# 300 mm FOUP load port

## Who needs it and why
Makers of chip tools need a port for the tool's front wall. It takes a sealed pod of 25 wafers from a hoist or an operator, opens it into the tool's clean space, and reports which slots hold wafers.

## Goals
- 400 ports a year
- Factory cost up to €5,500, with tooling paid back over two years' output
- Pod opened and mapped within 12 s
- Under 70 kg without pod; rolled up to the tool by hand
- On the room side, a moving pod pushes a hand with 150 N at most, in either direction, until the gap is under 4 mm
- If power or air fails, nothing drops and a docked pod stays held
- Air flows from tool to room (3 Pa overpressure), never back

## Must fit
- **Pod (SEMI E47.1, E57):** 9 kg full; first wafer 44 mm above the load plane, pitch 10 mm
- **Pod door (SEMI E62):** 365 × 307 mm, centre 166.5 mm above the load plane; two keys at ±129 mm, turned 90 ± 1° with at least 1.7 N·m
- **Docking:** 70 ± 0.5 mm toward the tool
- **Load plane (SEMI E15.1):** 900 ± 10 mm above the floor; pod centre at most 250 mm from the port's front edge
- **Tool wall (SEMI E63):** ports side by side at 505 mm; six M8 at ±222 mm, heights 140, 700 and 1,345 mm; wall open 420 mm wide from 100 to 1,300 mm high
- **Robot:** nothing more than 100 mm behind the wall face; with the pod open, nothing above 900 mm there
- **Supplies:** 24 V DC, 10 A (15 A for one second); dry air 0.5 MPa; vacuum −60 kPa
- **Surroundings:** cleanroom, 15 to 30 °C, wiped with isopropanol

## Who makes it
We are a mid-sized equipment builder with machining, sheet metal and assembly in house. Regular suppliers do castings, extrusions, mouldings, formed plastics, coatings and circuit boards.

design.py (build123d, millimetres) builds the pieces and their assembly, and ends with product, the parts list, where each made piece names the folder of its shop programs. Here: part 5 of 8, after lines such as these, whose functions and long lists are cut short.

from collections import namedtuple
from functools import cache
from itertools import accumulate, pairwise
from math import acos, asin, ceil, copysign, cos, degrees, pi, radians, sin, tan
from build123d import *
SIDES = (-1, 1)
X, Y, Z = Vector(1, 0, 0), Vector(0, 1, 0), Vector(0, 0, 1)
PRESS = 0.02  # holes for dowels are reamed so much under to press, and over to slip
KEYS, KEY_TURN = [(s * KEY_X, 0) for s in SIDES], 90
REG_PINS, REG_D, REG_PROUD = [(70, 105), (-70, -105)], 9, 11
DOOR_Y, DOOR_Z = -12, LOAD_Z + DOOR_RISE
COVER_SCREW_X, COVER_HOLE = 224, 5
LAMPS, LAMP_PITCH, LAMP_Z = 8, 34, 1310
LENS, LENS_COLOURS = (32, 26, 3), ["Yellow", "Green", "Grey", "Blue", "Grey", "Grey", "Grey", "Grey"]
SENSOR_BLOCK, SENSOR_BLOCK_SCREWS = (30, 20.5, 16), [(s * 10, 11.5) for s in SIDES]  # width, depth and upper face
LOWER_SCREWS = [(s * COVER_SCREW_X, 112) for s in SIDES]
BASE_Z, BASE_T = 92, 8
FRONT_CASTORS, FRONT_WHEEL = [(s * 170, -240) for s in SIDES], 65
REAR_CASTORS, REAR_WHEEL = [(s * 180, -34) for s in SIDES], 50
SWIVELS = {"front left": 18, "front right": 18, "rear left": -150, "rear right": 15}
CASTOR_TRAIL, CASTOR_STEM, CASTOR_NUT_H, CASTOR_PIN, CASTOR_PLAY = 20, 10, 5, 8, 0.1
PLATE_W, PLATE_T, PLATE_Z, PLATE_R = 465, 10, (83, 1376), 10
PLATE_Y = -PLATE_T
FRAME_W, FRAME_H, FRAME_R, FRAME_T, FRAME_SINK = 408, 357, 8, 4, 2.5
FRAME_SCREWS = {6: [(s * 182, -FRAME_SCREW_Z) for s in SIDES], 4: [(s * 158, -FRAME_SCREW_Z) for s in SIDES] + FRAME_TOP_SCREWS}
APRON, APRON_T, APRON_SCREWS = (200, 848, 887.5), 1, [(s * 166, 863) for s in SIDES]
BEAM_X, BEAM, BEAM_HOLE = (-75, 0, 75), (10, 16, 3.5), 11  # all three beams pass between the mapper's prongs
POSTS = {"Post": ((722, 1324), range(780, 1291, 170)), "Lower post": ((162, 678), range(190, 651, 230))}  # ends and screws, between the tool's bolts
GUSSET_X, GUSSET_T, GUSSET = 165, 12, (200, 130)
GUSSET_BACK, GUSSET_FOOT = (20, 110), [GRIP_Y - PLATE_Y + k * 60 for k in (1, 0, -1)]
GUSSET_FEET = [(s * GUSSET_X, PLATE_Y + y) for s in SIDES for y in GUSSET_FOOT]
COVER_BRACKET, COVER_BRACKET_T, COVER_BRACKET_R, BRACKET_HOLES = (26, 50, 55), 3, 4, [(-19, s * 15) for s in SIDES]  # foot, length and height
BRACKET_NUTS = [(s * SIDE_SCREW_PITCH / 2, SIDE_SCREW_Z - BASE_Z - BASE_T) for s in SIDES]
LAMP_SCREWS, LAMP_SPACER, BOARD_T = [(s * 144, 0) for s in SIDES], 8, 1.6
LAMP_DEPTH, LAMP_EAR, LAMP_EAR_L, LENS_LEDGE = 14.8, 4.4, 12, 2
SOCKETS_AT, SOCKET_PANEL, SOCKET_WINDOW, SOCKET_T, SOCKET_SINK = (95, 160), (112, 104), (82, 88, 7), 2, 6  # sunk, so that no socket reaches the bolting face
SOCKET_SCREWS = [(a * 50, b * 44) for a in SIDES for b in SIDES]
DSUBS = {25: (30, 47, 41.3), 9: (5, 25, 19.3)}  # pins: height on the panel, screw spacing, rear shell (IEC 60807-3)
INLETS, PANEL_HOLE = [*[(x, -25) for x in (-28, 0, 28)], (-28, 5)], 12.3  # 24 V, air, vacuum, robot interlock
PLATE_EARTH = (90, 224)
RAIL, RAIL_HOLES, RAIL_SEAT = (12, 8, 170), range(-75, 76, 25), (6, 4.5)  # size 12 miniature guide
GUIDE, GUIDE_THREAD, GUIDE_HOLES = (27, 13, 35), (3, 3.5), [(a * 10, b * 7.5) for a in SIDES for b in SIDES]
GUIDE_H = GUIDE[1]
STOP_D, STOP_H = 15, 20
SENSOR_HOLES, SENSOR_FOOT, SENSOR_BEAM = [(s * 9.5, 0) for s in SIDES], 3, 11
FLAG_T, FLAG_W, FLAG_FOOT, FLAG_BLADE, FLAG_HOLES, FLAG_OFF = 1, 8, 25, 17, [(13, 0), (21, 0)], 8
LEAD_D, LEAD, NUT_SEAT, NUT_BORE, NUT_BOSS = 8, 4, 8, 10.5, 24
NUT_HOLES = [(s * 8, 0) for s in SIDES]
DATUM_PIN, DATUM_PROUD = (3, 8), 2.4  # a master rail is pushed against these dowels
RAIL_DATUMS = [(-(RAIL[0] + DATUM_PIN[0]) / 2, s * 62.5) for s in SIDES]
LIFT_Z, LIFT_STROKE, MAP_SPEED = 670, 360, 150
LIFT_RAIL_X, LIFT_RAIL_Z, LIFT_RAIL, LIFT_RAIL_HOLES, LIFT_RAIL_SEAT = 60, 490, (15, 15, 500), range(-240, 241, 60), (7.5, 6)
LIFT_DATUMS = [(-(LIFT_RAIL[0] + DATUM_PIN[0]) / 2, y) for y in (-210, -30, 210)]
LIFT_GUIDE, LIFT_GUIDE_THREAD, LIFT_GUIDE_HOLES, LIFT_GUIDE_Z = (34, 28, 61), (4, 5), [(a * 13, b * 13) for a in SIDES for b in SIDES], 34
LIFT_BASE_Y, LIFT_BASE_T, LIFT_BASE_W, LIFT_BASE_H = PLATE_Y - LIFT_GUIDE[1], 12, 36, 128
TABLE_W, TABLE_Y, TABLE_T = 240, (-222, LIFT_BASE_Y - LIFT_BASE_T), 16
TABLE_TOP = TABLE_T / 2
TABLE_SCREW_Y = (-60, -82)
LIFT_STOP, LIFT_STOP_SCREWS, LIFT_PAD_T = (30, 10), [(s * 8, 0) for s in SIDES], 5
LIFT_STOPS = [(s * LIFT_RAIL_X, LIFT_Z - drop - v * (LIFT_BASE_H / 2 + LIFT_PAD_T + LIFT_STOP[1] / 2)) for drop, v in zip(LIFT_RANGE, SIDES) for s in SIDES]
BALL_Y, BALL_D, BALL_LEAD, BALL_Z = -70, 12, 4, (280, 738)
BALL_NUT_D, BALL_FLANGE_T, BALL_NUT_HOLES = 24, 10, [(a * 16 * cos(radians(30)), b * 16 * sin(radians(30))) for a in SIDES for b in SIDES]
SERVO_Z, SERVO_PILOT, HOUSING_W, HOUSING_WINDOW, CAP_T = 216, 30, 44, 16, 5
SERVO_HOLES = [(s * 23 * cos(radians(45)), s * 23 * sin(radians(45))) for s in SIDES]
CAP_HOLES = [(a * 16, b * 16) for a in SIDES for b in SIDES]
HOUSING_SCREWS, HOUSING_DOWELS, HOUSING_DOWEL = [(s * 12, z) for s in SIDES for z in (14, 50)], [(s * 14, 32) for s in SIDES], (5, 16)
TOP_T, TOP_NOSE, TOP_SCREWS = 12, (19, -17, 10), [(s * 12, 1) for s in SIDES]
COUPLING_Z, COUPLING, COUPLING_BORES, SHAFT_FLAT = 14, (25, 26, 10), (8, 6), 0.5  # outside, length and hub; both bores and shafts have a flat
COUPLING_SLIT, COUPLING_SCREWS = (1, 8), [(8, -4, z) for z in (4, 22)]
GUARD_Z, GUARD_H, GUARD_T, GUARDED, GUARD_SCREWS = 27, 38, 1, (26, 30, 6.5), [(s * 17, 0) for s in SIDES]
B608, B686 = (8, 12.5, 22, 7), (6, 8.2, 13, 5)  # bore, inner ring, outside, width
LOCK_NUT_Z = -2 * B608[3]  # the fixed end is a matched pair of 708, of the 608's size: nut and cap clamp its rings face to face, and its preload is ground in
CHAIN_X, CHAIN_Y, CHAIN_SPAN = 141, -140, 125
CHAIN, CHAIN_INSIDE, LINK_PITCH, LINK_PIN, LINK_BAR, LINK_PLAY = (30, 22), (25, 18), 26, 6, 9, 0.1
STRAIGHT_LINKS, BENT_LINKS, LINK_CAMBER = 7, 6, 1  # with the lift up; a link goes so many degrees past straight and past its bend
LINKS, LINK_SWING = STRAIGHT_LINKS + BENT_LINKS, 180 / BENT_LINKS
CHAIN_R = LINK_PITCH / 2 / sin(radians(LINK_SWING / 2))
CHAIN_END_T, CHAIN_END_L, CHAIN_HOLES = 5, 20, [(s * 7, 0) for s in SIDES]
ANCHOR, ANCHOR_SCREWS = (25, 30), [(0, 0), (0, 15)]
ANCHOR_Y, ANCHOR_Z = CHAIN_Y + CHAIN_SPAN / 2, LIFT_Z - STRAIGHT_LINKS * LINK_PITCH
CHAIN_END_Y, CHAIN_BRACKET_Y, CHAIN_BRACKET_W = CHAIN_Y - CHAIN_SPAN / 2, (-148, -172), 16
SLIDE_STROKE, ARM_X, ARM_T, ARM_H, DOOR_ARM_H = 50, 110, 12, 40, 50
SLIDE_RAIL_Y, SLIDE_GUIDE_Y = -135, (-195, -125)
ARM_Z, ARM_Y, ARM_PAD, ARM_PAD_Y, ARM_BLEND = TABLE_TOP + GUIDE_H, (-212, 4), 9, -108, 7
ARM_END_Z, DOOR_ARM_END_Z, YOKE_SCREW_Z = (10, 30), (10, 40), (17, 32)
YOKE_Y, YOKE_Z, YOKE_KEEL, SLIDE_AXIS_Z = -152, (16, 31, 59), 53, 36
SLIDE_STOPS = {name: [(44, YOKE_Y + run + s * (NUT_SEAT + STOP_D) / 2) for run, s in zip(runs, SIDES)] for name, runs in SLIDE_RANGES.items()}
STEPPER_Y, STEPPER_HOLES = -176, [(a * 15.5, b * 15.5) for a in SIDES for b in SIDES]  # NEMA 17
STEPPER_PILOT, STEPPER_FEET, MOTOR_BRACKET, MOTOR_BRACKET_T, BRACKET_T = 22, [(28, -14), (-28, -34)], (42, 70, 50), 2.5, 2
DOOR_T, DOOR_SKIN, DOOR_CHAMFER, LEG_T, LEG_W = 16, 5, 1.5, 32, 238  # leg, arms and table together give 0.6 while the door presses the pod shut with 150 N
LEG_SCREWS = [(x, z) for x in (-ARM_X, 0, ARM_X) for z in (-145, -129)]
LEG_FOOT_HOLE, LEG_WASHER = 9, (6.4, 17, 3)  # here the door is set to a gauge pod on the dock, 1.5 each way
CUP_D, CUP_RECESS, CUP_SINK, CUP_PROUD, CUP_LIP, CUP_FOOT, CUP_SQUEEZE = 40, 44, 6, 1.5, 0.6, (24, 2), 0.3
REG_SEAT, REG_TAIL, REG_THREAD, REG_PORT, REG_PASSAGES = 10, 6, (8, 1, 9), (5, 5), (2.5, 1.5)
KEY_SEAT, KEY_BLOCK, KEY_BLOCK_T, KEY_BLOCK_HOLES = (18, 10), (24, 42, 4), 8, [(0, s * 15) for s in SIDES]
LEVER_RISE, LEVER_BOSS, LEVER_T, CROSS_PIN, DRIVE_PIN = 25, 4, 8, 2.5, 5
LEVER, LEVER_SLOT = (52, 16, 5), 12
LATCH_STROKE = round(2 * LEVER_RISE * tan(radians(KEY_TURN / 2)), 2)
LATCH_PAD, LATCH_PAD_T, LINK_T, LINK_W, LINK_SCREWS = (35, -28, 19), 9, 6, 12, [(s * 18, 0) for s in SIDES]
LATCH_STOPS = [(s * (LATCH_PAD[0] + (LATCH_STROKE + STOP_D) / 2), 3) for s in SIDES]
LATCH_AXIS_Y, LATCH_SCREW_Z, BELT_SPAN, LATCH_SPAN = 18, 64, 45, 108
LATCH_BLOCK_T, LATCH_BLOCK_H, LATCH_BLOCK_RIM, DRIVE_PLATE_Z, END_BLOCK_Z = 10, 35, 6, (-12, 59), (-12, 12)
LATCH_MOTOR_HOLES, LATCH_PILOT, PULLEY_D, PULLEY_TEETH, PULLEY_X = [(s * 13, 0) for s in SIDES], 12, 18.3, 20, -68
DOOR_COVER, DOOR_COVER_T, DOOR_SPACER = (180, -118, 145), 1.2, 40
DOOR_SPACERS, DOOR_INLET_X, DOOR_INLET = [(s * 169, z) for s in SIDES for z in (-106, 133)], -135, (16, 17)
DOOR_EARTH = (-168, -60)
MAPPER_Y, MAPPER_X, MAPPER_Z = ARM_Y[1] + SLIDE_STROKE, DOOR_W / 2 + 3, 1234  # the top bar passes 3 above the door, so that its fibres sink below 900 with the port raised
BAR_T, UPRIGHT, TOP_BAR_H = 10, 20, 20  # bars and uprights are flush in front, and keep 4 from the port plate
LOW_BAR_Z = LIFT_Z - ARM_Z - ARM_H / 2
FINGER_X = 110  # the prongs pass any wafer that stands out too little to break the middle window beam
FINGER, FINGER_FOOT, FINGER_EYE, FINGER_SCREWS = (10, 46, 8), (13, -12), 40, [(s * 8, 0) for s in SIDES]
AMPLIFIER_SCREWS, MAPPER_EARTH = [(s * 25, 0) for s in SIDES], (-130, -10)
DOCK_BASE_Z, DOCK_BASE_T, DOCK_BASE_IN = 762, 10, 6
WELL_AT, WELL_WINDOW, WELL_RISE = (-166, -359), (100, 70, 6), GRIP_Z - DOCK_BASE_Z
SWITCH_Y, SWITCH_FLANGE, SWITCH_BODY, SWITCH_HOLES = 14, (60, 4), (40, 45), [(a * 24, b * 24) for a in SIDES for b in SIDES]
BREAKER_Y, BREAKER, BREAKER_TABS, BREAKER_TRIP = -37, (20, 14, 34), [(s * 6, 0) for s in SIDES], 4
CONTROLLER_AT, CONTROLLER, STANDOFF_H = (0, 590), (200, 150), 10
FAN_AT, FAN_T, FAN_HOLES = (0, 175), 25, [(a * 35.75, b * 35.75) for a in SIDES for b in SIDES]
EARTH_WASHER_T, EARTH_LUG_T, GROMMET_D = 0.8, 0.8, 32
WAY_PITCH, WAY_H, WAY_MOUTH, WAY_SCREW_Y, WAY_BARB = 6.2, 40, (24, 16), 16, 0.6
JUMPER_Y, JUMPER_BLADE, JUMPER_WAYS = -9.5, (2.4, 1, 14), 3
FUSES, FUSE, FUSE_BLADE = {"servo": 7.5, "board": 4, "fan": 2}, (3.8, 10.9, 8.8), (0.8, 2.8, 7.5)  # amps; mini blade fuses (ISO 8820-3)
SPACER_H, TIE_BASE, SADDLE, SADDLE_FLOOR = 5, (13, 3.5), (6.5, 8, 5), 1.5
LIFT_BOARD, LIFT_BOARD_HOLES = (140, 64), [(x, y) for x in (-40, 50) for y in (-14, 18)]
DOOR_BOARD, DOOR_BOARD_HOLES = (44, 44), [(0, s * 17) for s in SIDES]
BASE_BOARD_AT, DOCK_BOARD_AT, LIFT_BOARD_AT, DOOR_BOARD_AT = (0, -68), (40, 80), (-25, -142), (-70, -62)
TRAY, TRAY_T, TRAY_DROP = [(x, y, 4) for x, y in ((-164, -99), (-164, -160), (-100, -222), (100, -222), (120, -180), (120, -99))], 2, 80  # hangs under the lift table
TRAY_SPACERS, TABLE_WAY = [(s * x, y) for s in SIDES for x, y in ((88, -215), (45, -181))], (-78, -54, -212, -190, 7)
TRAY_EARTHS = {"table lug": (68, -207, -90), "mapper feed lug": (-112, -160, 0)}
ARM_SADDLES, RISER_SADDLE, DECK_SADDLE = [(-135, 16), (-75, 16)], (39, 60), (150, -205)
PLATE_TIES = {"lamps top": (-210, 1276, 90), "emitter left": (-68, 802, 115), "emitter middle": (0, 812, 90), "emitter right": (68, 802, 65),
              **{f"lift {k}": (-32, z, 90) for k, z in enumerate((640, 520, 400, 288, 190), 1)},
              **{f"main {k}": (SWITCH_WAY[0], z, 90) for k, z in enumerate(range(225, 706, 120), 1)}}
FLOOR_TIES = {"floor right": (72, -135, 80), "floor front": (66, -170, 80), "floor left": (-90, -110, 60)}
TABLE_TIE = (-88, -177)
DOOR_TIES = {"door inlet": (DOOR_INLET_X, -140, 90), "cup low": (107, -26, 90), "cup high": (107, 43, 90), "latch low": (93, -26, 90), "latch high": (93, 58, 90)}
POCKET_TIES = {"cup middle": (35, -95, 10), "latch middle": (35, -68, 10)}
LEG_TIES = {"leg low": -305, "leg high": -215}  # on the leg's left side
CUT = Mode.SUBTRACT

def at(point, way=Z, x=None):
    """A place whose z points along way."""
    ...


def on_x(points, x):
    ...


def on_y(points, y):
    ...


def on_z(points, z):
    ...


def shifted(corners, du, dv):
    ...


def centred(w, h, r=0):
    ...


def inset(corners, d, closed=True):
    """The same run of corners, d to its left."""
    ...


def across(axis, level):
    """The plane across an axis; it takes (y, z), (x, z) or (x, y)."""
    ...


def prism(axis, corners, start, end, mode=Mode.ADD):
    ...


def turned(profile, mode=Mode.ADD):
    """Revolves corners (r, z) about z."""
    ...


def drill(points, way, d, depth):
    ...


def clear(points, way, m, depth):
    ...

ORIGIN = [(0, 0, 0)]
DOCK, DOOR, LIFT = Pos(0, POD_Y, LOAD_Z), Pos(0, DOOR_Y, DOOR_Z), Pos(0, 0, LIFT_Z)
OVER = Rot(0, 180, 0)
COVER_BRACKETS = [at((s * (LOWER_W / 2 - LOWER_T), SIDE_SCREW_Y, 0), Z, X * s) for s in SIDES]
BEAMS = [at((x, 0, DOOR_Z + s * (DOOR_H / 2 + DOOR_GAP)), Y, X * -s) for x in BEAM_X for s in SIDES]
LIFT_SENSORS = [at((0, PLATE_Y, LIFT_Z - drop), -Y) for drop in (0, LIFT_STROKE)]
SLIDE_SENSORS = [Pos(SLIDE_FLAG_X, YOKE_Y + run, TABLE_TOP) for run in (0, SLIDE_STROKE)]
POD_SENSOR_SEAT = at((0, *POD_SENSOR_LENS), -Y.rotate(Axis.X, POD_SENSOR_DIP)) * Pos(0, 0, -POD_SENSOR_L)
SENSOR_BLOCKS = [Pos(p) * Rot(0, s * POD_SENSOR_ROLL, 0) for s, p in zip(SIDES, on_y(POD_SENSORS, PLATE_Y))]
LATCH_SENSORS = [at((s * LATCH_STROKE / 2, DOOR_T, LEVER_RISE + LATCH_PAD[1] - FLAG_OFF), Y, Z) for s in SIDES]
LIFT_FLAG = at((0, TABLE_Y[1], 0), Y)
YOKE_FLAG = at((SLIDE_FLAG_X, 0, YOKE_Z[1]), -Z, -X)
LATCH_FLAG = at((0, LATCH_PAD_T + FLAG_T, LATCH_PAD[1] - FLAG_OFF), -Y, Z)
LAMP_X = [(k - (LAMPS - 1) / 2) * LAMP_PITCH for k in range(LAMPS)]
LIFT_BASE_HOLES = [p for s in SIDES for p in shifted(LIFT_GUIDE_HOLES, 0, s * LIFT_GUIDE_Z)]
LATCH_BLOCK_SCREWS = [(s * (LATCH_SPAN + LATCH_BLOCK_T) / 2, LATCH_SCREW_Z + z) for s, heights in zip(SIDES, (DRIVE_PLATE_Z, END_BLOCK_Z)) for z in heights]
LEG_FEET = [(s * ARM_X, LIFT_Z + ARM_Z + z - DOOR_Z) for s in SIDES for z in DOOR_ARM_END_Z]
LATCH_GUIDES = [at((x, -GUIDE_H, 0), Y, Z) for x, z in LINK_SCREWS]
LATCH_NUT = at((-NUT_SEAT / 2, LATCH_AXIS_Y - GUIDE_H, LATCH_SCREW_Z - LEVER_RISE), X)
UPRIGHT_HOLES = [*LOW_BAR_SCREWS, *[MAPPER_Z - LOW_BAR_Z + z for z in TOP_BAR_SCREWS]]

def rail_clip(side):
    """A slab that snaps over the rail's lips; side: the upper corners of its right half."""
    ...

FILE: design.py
def blades(points, size, mode=Mode.ADD):
    """Flat contacts, or the slightly narrower jaws that take them."""
    for x, y, z in points:
        prism(Z, inset(shifted(centred(*size[:2]), x, y), PRESS * (mode == CUT)), z - size[2], z, mode)


FUSE_BLADES = [(0, s * (FUSE[1] - FUSE_BLADE[1]) / 2) for s in SIDES]


@cache
def terminal(fused):
    reach, level = WAY_MOUTH
    with BuildPart() as way:
        rail_clip([(reach, WAY_H - 12), (reach - 4, WAY_H, 1)])
        for s in SIDES:
            drill([(0, s * reach, level)], Y * -s, 4, reach - WAY_SCREW_Y + 2)
            drill([(0, s * WAY_SCREW_Y, WAY_H)], -Z, 4, 12)
            blades([(0, s * WAY_SCREW_Y, WAY_H - 12)], (3.6, 0.7, 1), CUT)  # the clamping screw's slot
        blades([(0, JUMPER_Y, WAY_H)], JUMPER_BLADE, CUT)
        if fused:
            blades(on_z(FUSE_BLADES, WAY_H), FUSE_BLADE, CUT)
    return way.part


@cache
def make_end_clamp():
    with BuildPart() as clamp:
        rail_clip([(WAY_MOUTH[0], WAY_H - 20), (10, WAY_H - 5, 3)])
    return clamp.part


@cache
def make_jumper_bar():
    with BuildPart() as bar:
        prism(Z, centred(JUMPER_WAYS * WAY_PITCH - 1, 3.5, 0.5), 0, 4)
        blades([((k - (JUMPER_WAYS - 1) / 2) * WAY_PITCH, 0, 0) for k in range(JUMPER_WAYS)], JUMPER_BLADE)
    return bar.part


@cache
def make_blade_fuse():
    with BuildPart() as fuse:
        prism(Z, centred(*FUSE[:2], 0.5), 0, FUSE[2])
        blades(on_z(FUSE_BLADES, 0), FUSE_BLADE)
    return fuse.part


@cache
def make_fan_frame():
    with BuildPart() as frame:
        prism(Z, centred(80, 80, 4), 0, FAN_T)
        drill(ORIGIN, Z, 77, FAN_T)
        with BuildSketch(across(Z, 22.5)):  # struts and finger guard
            for d in (64, 48):
                Circle(d / 2)
                Circle(d / 2 - 1.5, mode=CUT)
            Circle(16)
            Rectangle(78, 3)
            Rectangle(3, 78)
        extrude(amount=2.5)
        turned([(0, 22.5), (4, 22.5), (4, 16), (12, 16), (12, 8), (0, 8)])
        clear(on_z(FAN_HOLES, 0), Z, 4, FAN_T)
    return frame.part


@cache
def make_fan_rotor():
    with BuildPart() as wheel:
        with Locations(*[Rot(0, 0, k * 360 / 7) * Pos(25, 0, 12) * Rot(40, 0, 0) for k in range(7)]):
            Box(23, 20, 1)
        turned([(0, 3), (16, 3, 2), (16, 21.5), (4.05, 21.5), (4.05, 16.05), (12.2, 16.05), (12.2, 7.95), (0, 7.95)])
    return wheel.part


# ======== Where each copy stands, on which body, and the order of assembly
PLACES, BODIES, PLACE_OF, SCREWS, MOUNTS, STUCK = {}, {"frame": []}, {}, {}, {}, []
SCREW_NAMES = {"ISO4762": "Cap screw", "ISO7380": "Button screw", "ISO10642": "Countersunk screw", "ISO7045": "Pan screw", "ISO4026": "Set screw"}
CAP, BUTTON_HEAD, SUNK, PAN, SET = SCREW_NAMES


def put(piece, body, *places):
    """Places copies of a piece on a body, and gives their names."""
    names = []
    for place in places:
        PLACES.setdefault(piece, []).append(place)
        names.append(f"{piece}-{len(PLACES[piece])}")
        PLACE_OF[names[-1]] = place
    BODIES.setdefault(body, []).extend(names)
    return names


def step(names, way=None, travel=40):
    return [{"put": names, "from": [round(v, 5) for v in way], "travel": travel} if way else {"put": names}]


def aside(name, steps, way, travel):
    return [{"group": name, "steps": steps}, *step(["@" + name], way, travel)]


def fit(names, travel=40):
    """Steps that bring each copy in along its own z."""
    ways = {}
    for name in names:
        ways.setdefault(tuple(round(v, 5) for v in Plane(PLACE_OF[name]).z_dir), []).append(name)
    return [s for way, some in ways.items() for s in step(some, way, travel)]


def fasten(standard, m, length, body, places, points, head=Z, lock=False):
    """Screws at the points of a piece, at each of its places; head is the side that they come from. Short ones near a drive are locked."""
    size = f"M{m}x{length}"
    piece = f"{SCREW_NAMES[standard]} {size}{', thread lock' if lock else ''}"
    SCREWS[piece] = f"{standard} {size}"
    return fit(put(piece, body, *[place * at(p, head) for place in places for p in points]), length + 2)


def bearings(name, inner, outer, places, travel=25):
    return [s for p in places for s in fit(put(f"Bearing {name} inner", inner, p) + put(f"Bearing {name} outer", outer, p), travel)]


def sensors(body, places):
    return fit(put("Slot sensor", body, *places), 20) + fasten(CAP, 3, 8, body, places, on_z(SENSOR_HOLES, SENSOR_FOOT))


def rails(body, places):
    return fit(put("Guide rail 12", body, *places), 20) + fasten(CAP, 3, 8, body, places, [(0, y, RAIL[1] - RAIL_SEAT[1]) for y in RAIL_HOLES])


def datum_pins(body, rail, points):
    return fit(put("Datum pin", body, *[rail * Pos(p) for p in on_z(points, DATUM_PROUD - DATUM_PIN[1])]), 10)


def buffers(body, places):
    return fit(put("Stop buffer", body, *places), 30) + fasten(CAP, 4, 30, body, places, [(0, 0, STOP_H)])


def junction(piece, body, place, holes):
    """A small board on spacers."""
    raised = place * Pos(0, 0, SPACER_H)
    steps = fit(put("Short spacer", body, *[place * Pos(p) for p in on_z(holes, 0)]), 10) + fit(put(piece, body, raised), 20)
    return steps + fasten(CAP, 3, 12, body, [raised], on_z(holes, BOARD_T))


def saddles(body, places, length=6):
    """Screwed mounts for ties, at both sides of what flexes."""
    names = put("Tie saddle", body, *places.values())
    MOUNTS.update(zip(places, names))
    return fit(names, 10) + fasten(BUTTON_HEAD, 3, length, body, places.values(), [(0, 0, SADDLE_FLOOR)], lock=length == 6)


def tie_bases(body, on, places, travel=10):
    """Self-adhesive mounts for ties."""
    names = put("Tie base", body, *places.values())
    MOUNTS.update(zip(places, names))
    STUCK.extend([name, on, "glue"] for name in names)
    return fit(names, travel)


def clinched(piece, body, sheet, places):
    """Nuts and standoffs that are pressed into a sheet."""
    names = put(piece, body, *places)
    STUCK.extend([name, sheet, "press"] for name in names)
    return names


def earth_screws(body, places):
    """A serrated washer and a screw for the ring of each bonding wire, which leaves along y."""
    names = put("Earth washer", body, *places.values())
    MOUNTS.update(zip(places, names))
    return fit(names, 10) + fasten(CAP, 4, 8, body, places.values(), [(0, 0, EARTH_WASHER_T + EARTH_LUG_T)])


def on_plate(points, y=PLATE_Y):
    return [at(p, -Y) for p in on_y(points, y)]


HERE, BASE, DECK = [Pos()], Pos(0, 0, BASE_Z + BASE_T), Pos(0, 0, DOCK_BASE_Z)
TRAY_TOP = LIFT * Pos(0, 0, -TABLE_TOP - TRAY_DROP)

WELL = DECK * Pos(WELL_AT)
SWITCH_SEAT, BREAKER_SEAT = WELL * at((0, SWITCH_Y, WELL_RISE), -X, -Y), WELL * at((0, BREAKER_Y, WELL_RISE), -X, -Z)
CASTORS = {corner: Location((*p, 0), turn) for (corner, turn), p in zip(SWIVELS.items(), FRONT_CASTORS + REAR_CASTORS)}
WHEELS = {corner: place * at((0, -CASTOR_TRAIL, (FRONT_WHEEL if "front" in corner else REAR_WHEEL) / 2), X) for corner, place in CASTORS.items()}


def gussets(places):
    return step(put("Gusset", "frame", *places), -Y, 10) + fasten(SUNK, 6, 20, "frame", places, [(0, PLATE_T, z) for z in GUSSET_BACK], Y)


def frame_steps():
    f, posts, brackets = "frame", [Pos(s * COVER_SCREW_X, PLATE_Y) for s in SIDES], [BASE * p for p in COVER_BRACKETS]
    steps = step(put("Port plate", f, Pos()))
    panel = on_plate([SOCKETS_AT], PLATE_Y - SOCKET_SINK)[0]
    inlets = [panel * at(p, -Z) for p in on_z(INLETS, 0)]
    sockets = step(put("Connector panel", f, panel)) + fit(put("Power socket", f, inlets[0]) + put("Bulkhead union", f, *inlets[1:3]) + put("Interlock socket", f, inlets[3]))
    sockets += fit(put("Thin nut M12", f, *[panel * Pos(p) for p in on_z(INLETS, SOCKET_T)]))
    for name, (y, spacing, shell) in zip(("Hoist socket", "Host socket"), DSUBS.values()):
        place = panel * at((0, y, 0), -Z, -X)
        sockets += fit(put(name, f, place)) + fit(put("Screwlock", f, *[place * Pos(s * spacing / 2, 0, 1) for s in SIDES]), 10)
        sockets += fit(put("Nut M3", f, *[panel * Location((s * spacing / 2, y, SOCKET_T), 30) for s in SIDES]), 12)
    steps += fit(put("Panel frame", f, *on_plate([SOCKETS_AT])))
    steps += aside("connectors", sockets, -Y, 40) + fasten(CAP, 4, 16, f, [panel], on_z(SOCKET_SCREWS, SOCKET_T))
    steps += earth_screws(f, {"plate lug": on_plate([PLATE_EARTH])[0] * Rot(0, 0, -90)})

    for name, (span, heights) in POSTS.items():
        steps += step(put(name, f, *posts), -Y) + fasten(SUNK, 5, 20, f, posts, [(0, PLATE_T, z) for z in heights], Y)
    steps += fit(put("Cover spacer", f, *on_plate(LOWER_SCREWS)), 12)
    steps += gussets([BASE * Pos(s * GUSSET_X, PLATE_Y) for s in SIDES])
    steps += step(put("Base plate", f, BASE), -Y) + fasten(CAP, 6, 20, f, [BASE], on_z(GUSSET_FEET, -BASE_T), -Z)
    for k, bracket in enumerate(brackets, 1):
        angle = step(put("Cover bracket", f, bracket)) + fit(clinched("Clinch nut", f, f"Cover bracket-{k}", [bracket * at(p, -X) for p in on_x(BRACKET_NUTS, -COVER_BRACKET_T)]), 10)
        steps += aside(f"cover bracket {k}", angle, Z, 40) + fasten(CAP, 4, 10, f, [bracket], on_z(BRACKET_HOLES, COVER_BRACKET_T), lock=True)
    for corner, place in CASTORS.items():
        end = corner.split()[0].capitalize()
        castor = step(put(f"{end} castor stem", f, place) + put(f"{end} castor", f"{corner} swivel", place) + put(f"{end} castor wheel", f"{corner} wheel", WHEELS[corner]))
        castor += fit(put("Thin nut M10", f, place * Pos(0, 0, BASE_Z - CASTOR_NUT_H)))
        steps += aside(f"{corner} castor", castor, -Z, 25)

    window = Pos(0, PLATE_Y + FRAME_SINK, DOOR_Z)
    steps += step(put("Window frame", f, window), -Y)
    for m, points in FRAME_SCREWS.items():
        steps += fasten(SUNK, m, 10, f, [window], on_y(points, -FRAME_T), -Y)
    steps += step(put("Apron", f, Pos(0, PLATE_Y, APRON[1])), -Y) + fasten(BUTTON_HEAD, 4, 8, f, on_plate(APRON_SCREWS), [(0, 0, APRON_T)])
    steps += fit(put("Window beam sensor", f, *BEAMS)) + fasten(SUNK, 3, 8, f, BEAMS, [(0, BEAM_HOLE, 0)])
    for k, eye in enumerate(SENSOR_BLOCKS, 1):
        aimed = step(put("Sensor block", f, eye)) + fit(put("Pod sensor", f, eye * POD_SENSOR_SEAT), 10)
        steps += aside(f"pod sensor {k}", aimed, -Y, 40) + fasten(SUNK, 5, 16, f, [eye], on_y(SENSOR_BLOCK_SCREWS, PLATE_T), Y)
    steps += tie_bases(f, "Port plate-1", {name: at((x, PLATE_Y, z), -Y) * Rot(0, 0, turn) for name, (x, z, turn) in PLATE_TIES.items()})
    steps += tie_bases(f, "Base plate-1", {name: BASE * Location((x, y, 0), turn) for name, (x, y, turn) in FLOOR_TIES.items()})

    lamp = at((0, PLATE_Y - LAMP_SPACER - BOARD_T, LAMP_Z), -Y)
    strip = step(put("Lamp housing", f, lamp)) + fit([n for c, x in zip(LENS_COLOURS, LAMP_X) for n in put(f"{c} lens", f, lamp * Pos(x, 0, LAMP_DEPTH - LENS[2]))])
    steps += fit(put("Board spacer", f, *on_plate(shifted(LAMP_SCREWS, 0, LAMP_Z)))) + fit(put("Lamp board", f, lamp * Pos(0, 0, -BOARD_T)))
    return steps + aside("lamp strip", strip, -Y, 40) + fasten(CAP, 3, 20, f, [lamp], on_z(LAMP_SCREWS, LAMP_EAR))


def slide_steps(body, side, run):
    """One slide of the lift table, drawn run along its stroke."""
    moved, up = side * Pos(0, run), Plane(side).z_dir
    arms, yoke = [moved * Pos(s * ARM_X, 0, ARM_Z) for s in SIDES], moved * Pos(0, YOKE_Y)
    motor, bracket = side * at((0, STEPPER_Y, SLIDE_AXIS_Z), Y), side * Pos(0, STEPPER_Y, TABLE_TOP)
    lead_nut = yoke * at((0, -NUT_SEAT / 2, SLIDE_AXIS_Z), Y)
    steps = datum_pins("lift", side * Pos(ARM_X, SLIDE_RAIL_Y, TABLE_TOP), RAIL_DATUMS)
    steps += rails("lift", [side * Pos(s * ARM_X, SLIDE_RAIL_Y, TABLE_TOP) for s in SIDES])
    for y in SLIDE_GUIDE_Y:
        steps += step(put("Guide block 12", body, *[moved * Pos(s * ARM_X, y, TABLE_TOP) for s in SIDES]), Y, RAIL[2])
    steps += sensors("lift", [side * p for p in SLIDE_SENSORS]) + buffers("lift", [side * Pos(p) for p in on_z(SLIDE_STOPS[body], TABLE_TOP)])
    steps += fit(put("Door arm" if body == "door" else "Slide arm", body, *arms)) + fasten(CAP, 3, 12, body, arms, [(x, y + dy, ARM_PAD) for dy in SLIDE_GUIDE_Y for x, y in GUIDE_HOLES])
    flagged = step(put("Yoke", body, yoke)) + fit(put("Sensor flag", body, yoke * YOKE_FLAG)) + fasten(BUTTON_HEAD, 3, 6, body, [yoke * YOKE_FLAG], on_z(FLAG_HOLES, FLAG_T), lock=True)
    steps += aside(f"{body} yoke", flagged, up, 60)
    for s, arm in zip(SIDES, arms):
        steps += fasten(CAP, 4, 20, body, [arm], [(s * ARM_T / 2, YOKE_Y, z) for z in YOKE_SCREW_Z], X * s)
    s = -round(up.Z)  # the wiring follows the left arm
    loop, guide = (moved * at((s * (ARM_X + ARM_T / 2), y, ARM_Z + z), X * s) for y, z in ARM_SADDLES)
    if body == "door":  # its loop passes outside the guide blocks
        steps += fit(put("Board spacer", body, loop), 10) + saddles(body, {"door loop": loop * Pos(0, 0, LAMP_SPACER)}, 16)
    else:
        steps += saddles(body, {"mapper loop": loop})
    steps += saddles(body, {f"{body} arm": guide}) + tie_bases("lift", "Lift table-1", {f"{body} sensors": side * at((*TABLE_TIE, TABLE_TOP), Z, Y)})
    drive = step(put("Slide motor", "lift", motor) + put("Slide lead screw", f"{body} screw", motor) + put("Slide lead nut", body, lead_nut))
    drive += step(put("Motor bracket", "lift", bracket), Y, 130) + fasten(BUTTON_HEAD, 3, 6, "lift", [motor], on_z(STEPPER_HOLES, MOTOR_BRACKET_T), lock=True)
    steps += aside(f"{body} drive", drive, -Y, 140) + fasten(CAP, 4, 10, "lift", [bracket], on_z(STEPPER_FEET, MOTOR_BRACKET_T), lock=True)
    return steps + fasten(CAP, 3, 12, body, [lead_nut], on_z(NUT_HOLES, NUT_SEAT))


def chain_bends(drop):
    """The angle at each knuckle, with the lift so far down: the pins lie on two straights and a half circle, which sinks half as far."""
    turns = [radians(min(max((k - STRAIGHT_LINKS + drop / 2 / LINK_PITCH) * LINK_SWING, 0), 180)) for k in range(LINKS + 1)]
    leans = [(degrees(asin(min(CHAIN_R * (cos(a) - cos(b)) / LINK_PITCH, 1))), cos((a + b) / 2) > 0) for a, b in pairwise(turns)]
    return [round(b - a, 2) for a, b in pairwise([0, *[lean if rising else 180 - lean for lean, rising in leans], 180])]


def chain_places():
    """Of each link and of the moving end, with the lift up."""
    places = [CHAIN_FOOT]
    for bend in LINK_BENDS[1:]:
        places.append(places[-1] * Pos(0, 0, LINK_PITCH) * Rot(bend, 0, 0))
    return places


CHAIN_FOOT = Pos(CHAIN_X, CHAIN_Y + CHAIN_R, ANCHOR_Z + CHAIN_END_L / 2)
LINK_BENDS = chain_bends(0)
LINK_PLACES = chain_places()
LINK_BODIES = [f"link {k + 1}" for k in range(LINKS)]


def lift_steps():
    f, spin = "frame", "lift screw"
    ways = on_plate([(s * LIFT_RAIL_X, LIFT_RAIL_Z) for s in SIDES])
    bases = [LIFT * Pos(s * LIFT_RAIL_X, LIFT_BASE_Y) for s in SIDES]
    servo, foot, top = (Pos(0, BALL_Y, z) for z in (SERVO_Z, *BALL_Z))
    steps = datum_pins(f, ways[1], LIFT_DATUMS) + fit(put("Lift rail 15", f, *ways)) + fasten(CAP, 4, 16, f, ways, [(0, y, LIFT_RAIL[1] - LIFT_RAIL_SEAT[1]) for y in LIFT_RAIL_HOLES])
    for v in SIDES:
        steps += step(put("Lift block 15", "lift", *[at((s * LIFT_RAIL_X, PLATE_Y, LIFT_Z + v * LIFT_GUIDE_Z), -Y, X * v) for s in SIDES]), Z, 150)
    steps += step(put("Lift base", "lift", *bases), -Y) + fasten(CAP, 4, 16, "lift", bases, on_y(LIFT_BASE_HOLES, -LIFT_BASE_T), -Y)
    for k, (x, z) in enumerate(LIFT_STOPS, 1):
        stop, way = Pos(x, PLATE_Y, z), Z if z < LIFT_Z else -Z
        pad = at(Vector(x, LIFT_BASE_Y - LIFT_BASE_T / 2, z) + way * LIFT_STOP[1] / 2, way)
        steps += aside(f"lift stop {k}", step(put("Lift stop", f, stop)) + fit(put("Lift pad", f, pad), 10), -Y, 60) + fasten(SUNK, 5, 20, f, [stop], on_y(LIFT_STOP_SCREWS, PLATE_T), Y)
    steps += sensors(f, LIFT_SENSORS)
    housing = step(put("Screw housing", f, servo)) + bearings(708, spin, f, [foot * Pos(0, 0, z) for z in (LOCK_NUT_Z, -B608[3])])
    housing += fit(put("Housing dowel", f, *[servo * at(p, Y) for p in on_y(HOUSING_DOWELS, PLATE_Y - BALL_Y - HOUSING_DOWEL[1] / 2)]), 10)
    housing += fit(put("Bearing cap", f, foot)) + fasten(SUNK, 4, 12, f, [foot], on_z(CAP_HOLES, CAP_T))
    steps += aside("screw housing", housing, -Y, 40) + fasten(SUNK, 6, 20, f, [servo], on_y(HOUSING_SCREWS, -BALL_Y), Y)

    table = step(put("Lift table", "lift", LIFT)) + fit(put("Lift flag", "lift", LIFT * LIFT_FLAG)) + fasten(BUTTON_HEAD, 3, 6, "lift", [LIFT * LIFT_FLAG], on_z(FLAG_HOLES, FLAG_T), lock=True)
    table += step(put("Chain bracket", "lift", LIFT * Pos(TABLE_W / 2, CHAIN_END_Y)), X) + fasten(CAP, 4, 10, "lift", [LIFT], [(TABLE_W / 2 + BRACKET_T, y, 0) for y in CHAIN_BRACKET_Y], X, lock=True)
    table += slide_steps("door", LIFT, 0) + slide_steps("mapper", LIFT * OVER, SLIDE_STROKE)
    table += fit(put("Tray spacer", "lift", *[LIFT * at(p, -Z) for p in on_z(TRAY_SPACERS, -TABLE_TOP)]), 12)
    junction_board = TRAY_TOP * Pos(*LIFT_BOARD_AT, STANDOFF_H - TRAY_T)
    tray = step(put("Lift tray", "lift", TRAY_TOP)) + step(clinched("Standoff", "lift", "Lift tray-1", [junction_board * Pos(p) for p in on_z(LIFT_BOARD_HOLES, -STANDOFF_H)]), -Z, 15)
    tray += fit(put("Lift board", "lift", junction_board)) + fasten(BUTTON_HEAD, 3, 6, "lift", [junction_board], on_z(LIFT_BOARD_HOLES, BOARD_T), lock=True)
    lugs = {name: TRAY_TOP * Location((x, y, 0), turn) for name, (x, y, turn) in TRAY_EARTHS.items()}
    tray += fit(clinched("Clinch nut", "lift", "Lift tray-1", [p * at((0, 0, -TRAY_T), -Z) for p in lugs.values()]), 10) + earth_screws("lift", lugs)
    hung = [TRAY_TOP * at(p, -Z) for p in on_z(TRAY_SPACERS, -TRAY_T)]  # the steel spacers bond the table to the tray
    table += aside("lift tray", tray, -Z, 30) + fit(put("Earth washer", "lift", *hung), 10) + fasten(BUTTON_HEAD, 4, 8, "lift", hung, [(0, 0, EARTH_WASHER_T)], lock=True)
    steps += aside("lift table", table, -Y, 160) + fasten(CAP, 6, 30, "lift", [LIFT], [(s * LIFT_RAIL_X, y, TABLE_TOP) for s in SIDES for y in TABLE_SCREW_Y])

    ball_nut, coupling = LIFT * Pos(0, BALL_Y, TABLE_TOP), servo * Pos(0, 0, COUPLING_Z)
    steps += step(put("Ball screw", spin, foot) + put("Ball nut", "lift", ball_nut), Z, 500) + fasten(CAP, 4, 20, "lift", [ball_nut], on_z(BALL_NUT_HOLES, BALL_FLANGE_T))
    steps += fit(put("Bearing lock nut", spin, foot * at((0, 0, LOCK_NUT_Z), -Z)), 60)
    steps += fit(put("Top bracket", f, top)) + fasten(SUNK, 5, 20, f, [top], on_y(TOP_SCREWS, -BALL_Y), Y) + bearings(608, spin, f, [top])
    steps += step(put("Circlip", spin, top * Pos(0, 0, B608[3]) * Rot(0, 0, 90)), -Y, 20)
    steps += step(put("Coupling", spin, coupling), -Z, 50) + step(put("Lift servo", f, servo) + put("Lift servo shaft", spin, servo), -Z, 30)
    steps += fasten(CAP, 4, 12, f, [servo], on_z(SERVO_HOLES, -5), -Z) + fasten(CAP, 3, 12, spin, [coupling], COUPLING_SCREWS, -Y, lock=True)
    guard = servo * at((0, -HOUSING_W / 2, GUARD_Z), -Y)
    steps += fit(put("Coupling guard", f, guard)) + fasten(BUTTON_HEAD, 3, 6, f, [guard], on_z(GUARD_SCREWS, GUARD_T), lock=True)

    anchor = Pos(CHAIN_X, PLATE_Y, ANCHOR_Z)
    end = LIFT * Pos(CHAIN_X, CHAIN_END_Y)
    steps += step(put("Chain anchor", f, anchor), -Y) + fasten(SUNK, 5, 20, f, [anchor], on_y(ANCHOR_SCREWS, PLATE_T), Y)
    links = [name for body, place in zip(LINK_BODIES, LINK_PLACES) for name in put("Chain link", body, place)]
    steps += step(put("Cable chain foot", f, CHAIN_FOOT) + put("Cable chain end", "lift", LINK_PLACES[-1]), X, 60)
    steps += fasten(SUNK, 4, 12, f, [anchor], on_y(CHAIN_HOLES, ANCHOR_Y - PLATE_Y - CHAIN_END_T), -Y) + fasten(CAP, 4, 6, "lift", [end], on_y(CHAIN_HOLES, -BRACKET_T), -Y)
    return steps + [{"put": [link], "in_place": "opened"} for link in links]  # the cheeks spring over the pins


def on_door(points, lift=0):
    return [DOOR * at(p, Y) for p in on_y(points, DOOR_T + lift)]


LATCH_AXES = [DOOR * Pos(0, DOOR_T + LATCH_AXIS_Y, LATCH_SCREW_Z + rise) for rise in (0, BELT_SPAN)]


def door_steps():
    """After a stall the cover comes off from the tool's side, and the latch's belt is turned by hand."""
    d, (screw_axis, motor_axis) = "door", LATCH_AXES
    pins = [DOOR * at(p, -Y) for p in on_y(REG_PINS, 0)]
    carriage = DOOR * Pos(-LATCH_STROKE / 2, DOOR_T + GUIDE_H, LEVER_RISE)
    link = carriage * Pos(0, LATCH_PAD_T)
    steps = step(put("Door body", d, DOOR)) + rails(d, [DOOR * at((0, DOOR_T, LEVER_RISE), Y, Z)])
    for place in LATCH_GUIDES:
        steps += step(put("Guide block 12", "latch", carriage * place), X, RAIL[2])
    steps += fit(put("Vacuum cup", d, *[p * Pos(0, 0, -CUP_SINK) for p in pins])) + fit(put("Registration pin", d, *pins))
    steps += fit(put("Thin nut M8", d, *on_door(REG_PINS))) + fit([put(piece, d, place)[0] for piece, place in zip(("Vacuum elbow", "Vacuum tee"), on_door(REG_PINS, REG_TAIL))])
    for key, place in zip(("left key", "right key"), on_door(KEYS)):
        lever = place * Pos(0, 0, KEY_BLOCK_T) * Rot(0, 0, -90 - KEY_TURN / 2)
        unit = step(put("Key block", d, place))
        unit += bearings("F686", key, d, [place * at((0, 0, B686[3] - KEY_SEAT[1]), -Z), place * Pos(0, 0, KEY_BLOCK_T - B686[3])])
        steps += aside(f"{key} block", unit, Y, 20) + fasten(SUNK, 4, 16, d, [place], on_z(KEY_BLOCK_HOLES, KEY_BLOCK_T))
        steps += fit(put("Latch key", key, place * at((0, 0, -DOOR_T), -Z)), 45) + fit(put("Key lever", key, lever))
        steps += fit(put("Cross pin", key, lever * at((0, -LEVER[1] / 2, LEVER_BOSS + LEVER_T / 2), Y)), 20)

    steps += sensors(d, [DOOR * p for p in LATCH_SENSORS]) + buffers(d, on_door(LATCH_STOPS))
    ends = [screw_axis * at((s * LATCH_SPAN / 2, 0, 0), X * s) for s in SIDES]
    motor = motor_axis * at((-LATCH_SPAN / 2, 0, 0), -X)
    drive = step(put("Latch lead screw", "latch screw", screw_axis * at((0, 0, 0), X)) + put("Latch lead nut", "latch", carriage * LATCH_NUT))
    drive += step(put("Latch carriage", "latch", carriage), X, 130) + fasten(CAP, 3, 12, "latch", [carriage * LATCH_NUT], on_z(NUT_HOLES, NUT_SEAT))
    drive += bearings(686, "latch screw", d, ends) + fit(put("Latch drive plate", d, ends[0])) + fit(put("Latch end block", d, ends[1]))
    drive += step(put("Latch motor", d, motor) + put("Latch motor shaft", "latch motor", motor), X) + fasten(CAP, 3, 16, d, [motor], on_z(LATCH_MOTOR_HOLES, LATCH_BLOCK_T))
    for body, axis in zip(("latch screw", "latch motor"), LATCH_AXES):
        pulley = axis * at((PULLEY_X, 0, 0), -X)
        drive += fit(put("Pulley", body, pulley)) + fasten(SET, 3, 4, body, [pulley], [(7, 0, 3)], X, lock=True)
    drive += [{"put": put("Latch belt", d, screw_axis * at((PULLEY_X - 10.5, 0, BELT_SPAN / 2), X)), "in_place": "wound"}]  # an endless belt, which goes on together with its pulleys
    steps += aside("latch drive", drive, Y, 60) + fasten(CAP, 4, 45, d, on_door(LATCH_BLOCK_SCREWS, LATCH_BLOCK_H), ORIGIN)
    steps += fasten(CAP, 3, 12, "latch", [carriage * p for p in LATCH_GUIDES], on_z(GUIDE_HOLES, GUIDE_H + LATCH_PAD_T))
    steps += step(put("Sensor flag", "latch", carriage * LATCH_FLAG), Y) + fasten(BUTTON_HEAD, 3, 6, "latch", [carriage * LATCH_FLAG], on_z(FLAG_HOLES, 0), -Z, lock=True)
    pinned = step(put("Link rod", "latch", link)) + fit(put("Drive pin", "latch", *[link * at(p, -Y) for p in on_y(KEYS, LINK_T)]), 20)
    pinned += fit(put("Latch roller", "latch", *[link * at(p, -Y) for p in on_y(KEYS, 0)]), 20)
    steps += aside("link", pinned, Y, 40) + fasten(CAP, 4, 12, "latch", [link], on_y(LINK_SCREWS, LINK_T), Y)

    cover, leg = DOOR * Pos(0, DOOR_T + DOOR_SPACER), DOOR * Pos(0, DOOR_T)
    tray = step(put("Door cover", d, cover)) + step(put("Door grommet", d, cover * Pos(DOOR_INLET_X, 0.5 - DOOR_SPACER, DOOR_COVER[1])), -Y, 25)
    steps += fit(put("Door spacer", d, *on_door(DOOR_SPACERS))) + step(put("Door leg", d, leg), Y) + fasten(CAP, 5, 40, d, [leg], on_y(LEG_SCREWS, LEG_T), Y)
    steps += junction("Door board", d, DOOR * at((DOOR_BOARD_AT[0], DOOR_T, DOOR_BOARD_AT[1]), Y, -X), DOOR_BOARD_HOLES)
    for ties, y in ((DOOR_TIES, DOOR_T), (POCKET_TIES, DOOR_SKIN)):
        steps += tie_bases(d, "Door body-1", {name: DOOR * at((x, y, z), Y, X.rotate(Axis.Y, -turn)) for name, (x, z, turn) in ties.items()})
    steps += tie_bases(d, "Door leg-1", {name: leg * at((-LEG_W / 2, LEG_T / 2, z), -X, Z) for name, z in LEG_TIES.items()}, 90)
    steps += earth_screws(d, {"door lug": on_door([DOOR_EARTH])[0] * Rot(0, 0, -30)})
    feet = [leg * at(p, Y) for p in on_y(LEG_FEET, LEG_T)]
    steps = aside("port door", steps, Y, 90) + fit(put("Leg washer", d, *feet), 10) + fasten(CAP, 6, 45, d, feet, [(0, 0, LEG_WASHER[2])])
    return steps + aside("door cover", tray, Y, 50) + fasten(BUTTON_HEAD, 4, 8, d, [cover], on_y(DOOR_SPACERS, DOOR_COVER_T), Y, lock=True)


def mapper_steps():
    m, low, top = "mapper", Pos(0, MAPPER_Y, LOW_BAR_Z), Pos(0, MAPPER_Y, MAPPER_Z)
    uprights, fingers = [low * Pos(s * (MAPPER_X + BAR_T / 2), 0) for s in SIDES], [top * Pos(s * FINGER_X, 0) for s in SIDES]
    amplifier = low * at((0, BAR_T, 0), Y)
    steps = step(put("Mapper low bar", m, low)) + step(put("Mapper upright", m, *uprights), Y) + step(put("Mapper top bar", m, top), -Y)
    for s, upright in zip(SIDES, uprights):
        steps += fasten(BUTTON_HEAD, 4, 20, m, [upright], [(s * BAR_T / 2, BAR_T / 2, z) for z in UPRIGHT_HOLES], X * s)
    steps += earth_screws(m, {"mapper lug": low * at(*on_y([MAPPER_EARTH], BAR_T), Y)})
    steps += step(put("Mapper prong", m, *fingers), -Y) + fasten(CAP, 3, 16, m, fingers, on_y(FINGER_SCREWS, BAR_T), Y)
    steps += fit(put("Fibre head", m, *[p * at((s * FINGER[0] / 2, -FINGER_EYE, 0), X * s) for s, p in zip(SIDES, fingers)]), 15)
    steps += fit(put("Fibre amplifier", m, amplifier)) + fasten(CAP, 3, 16, m, [amplifier], on_z(AMPLIFIER_SCREWS, 10))
    return aside("mapper frame", steps, Y, 80) + fasten(CAP, 6, 20, m, [low], [(s * ARM_X, BAR_T, z - ARM_H / 2) for s in SIDES for z in ARM_END_Z], Y)
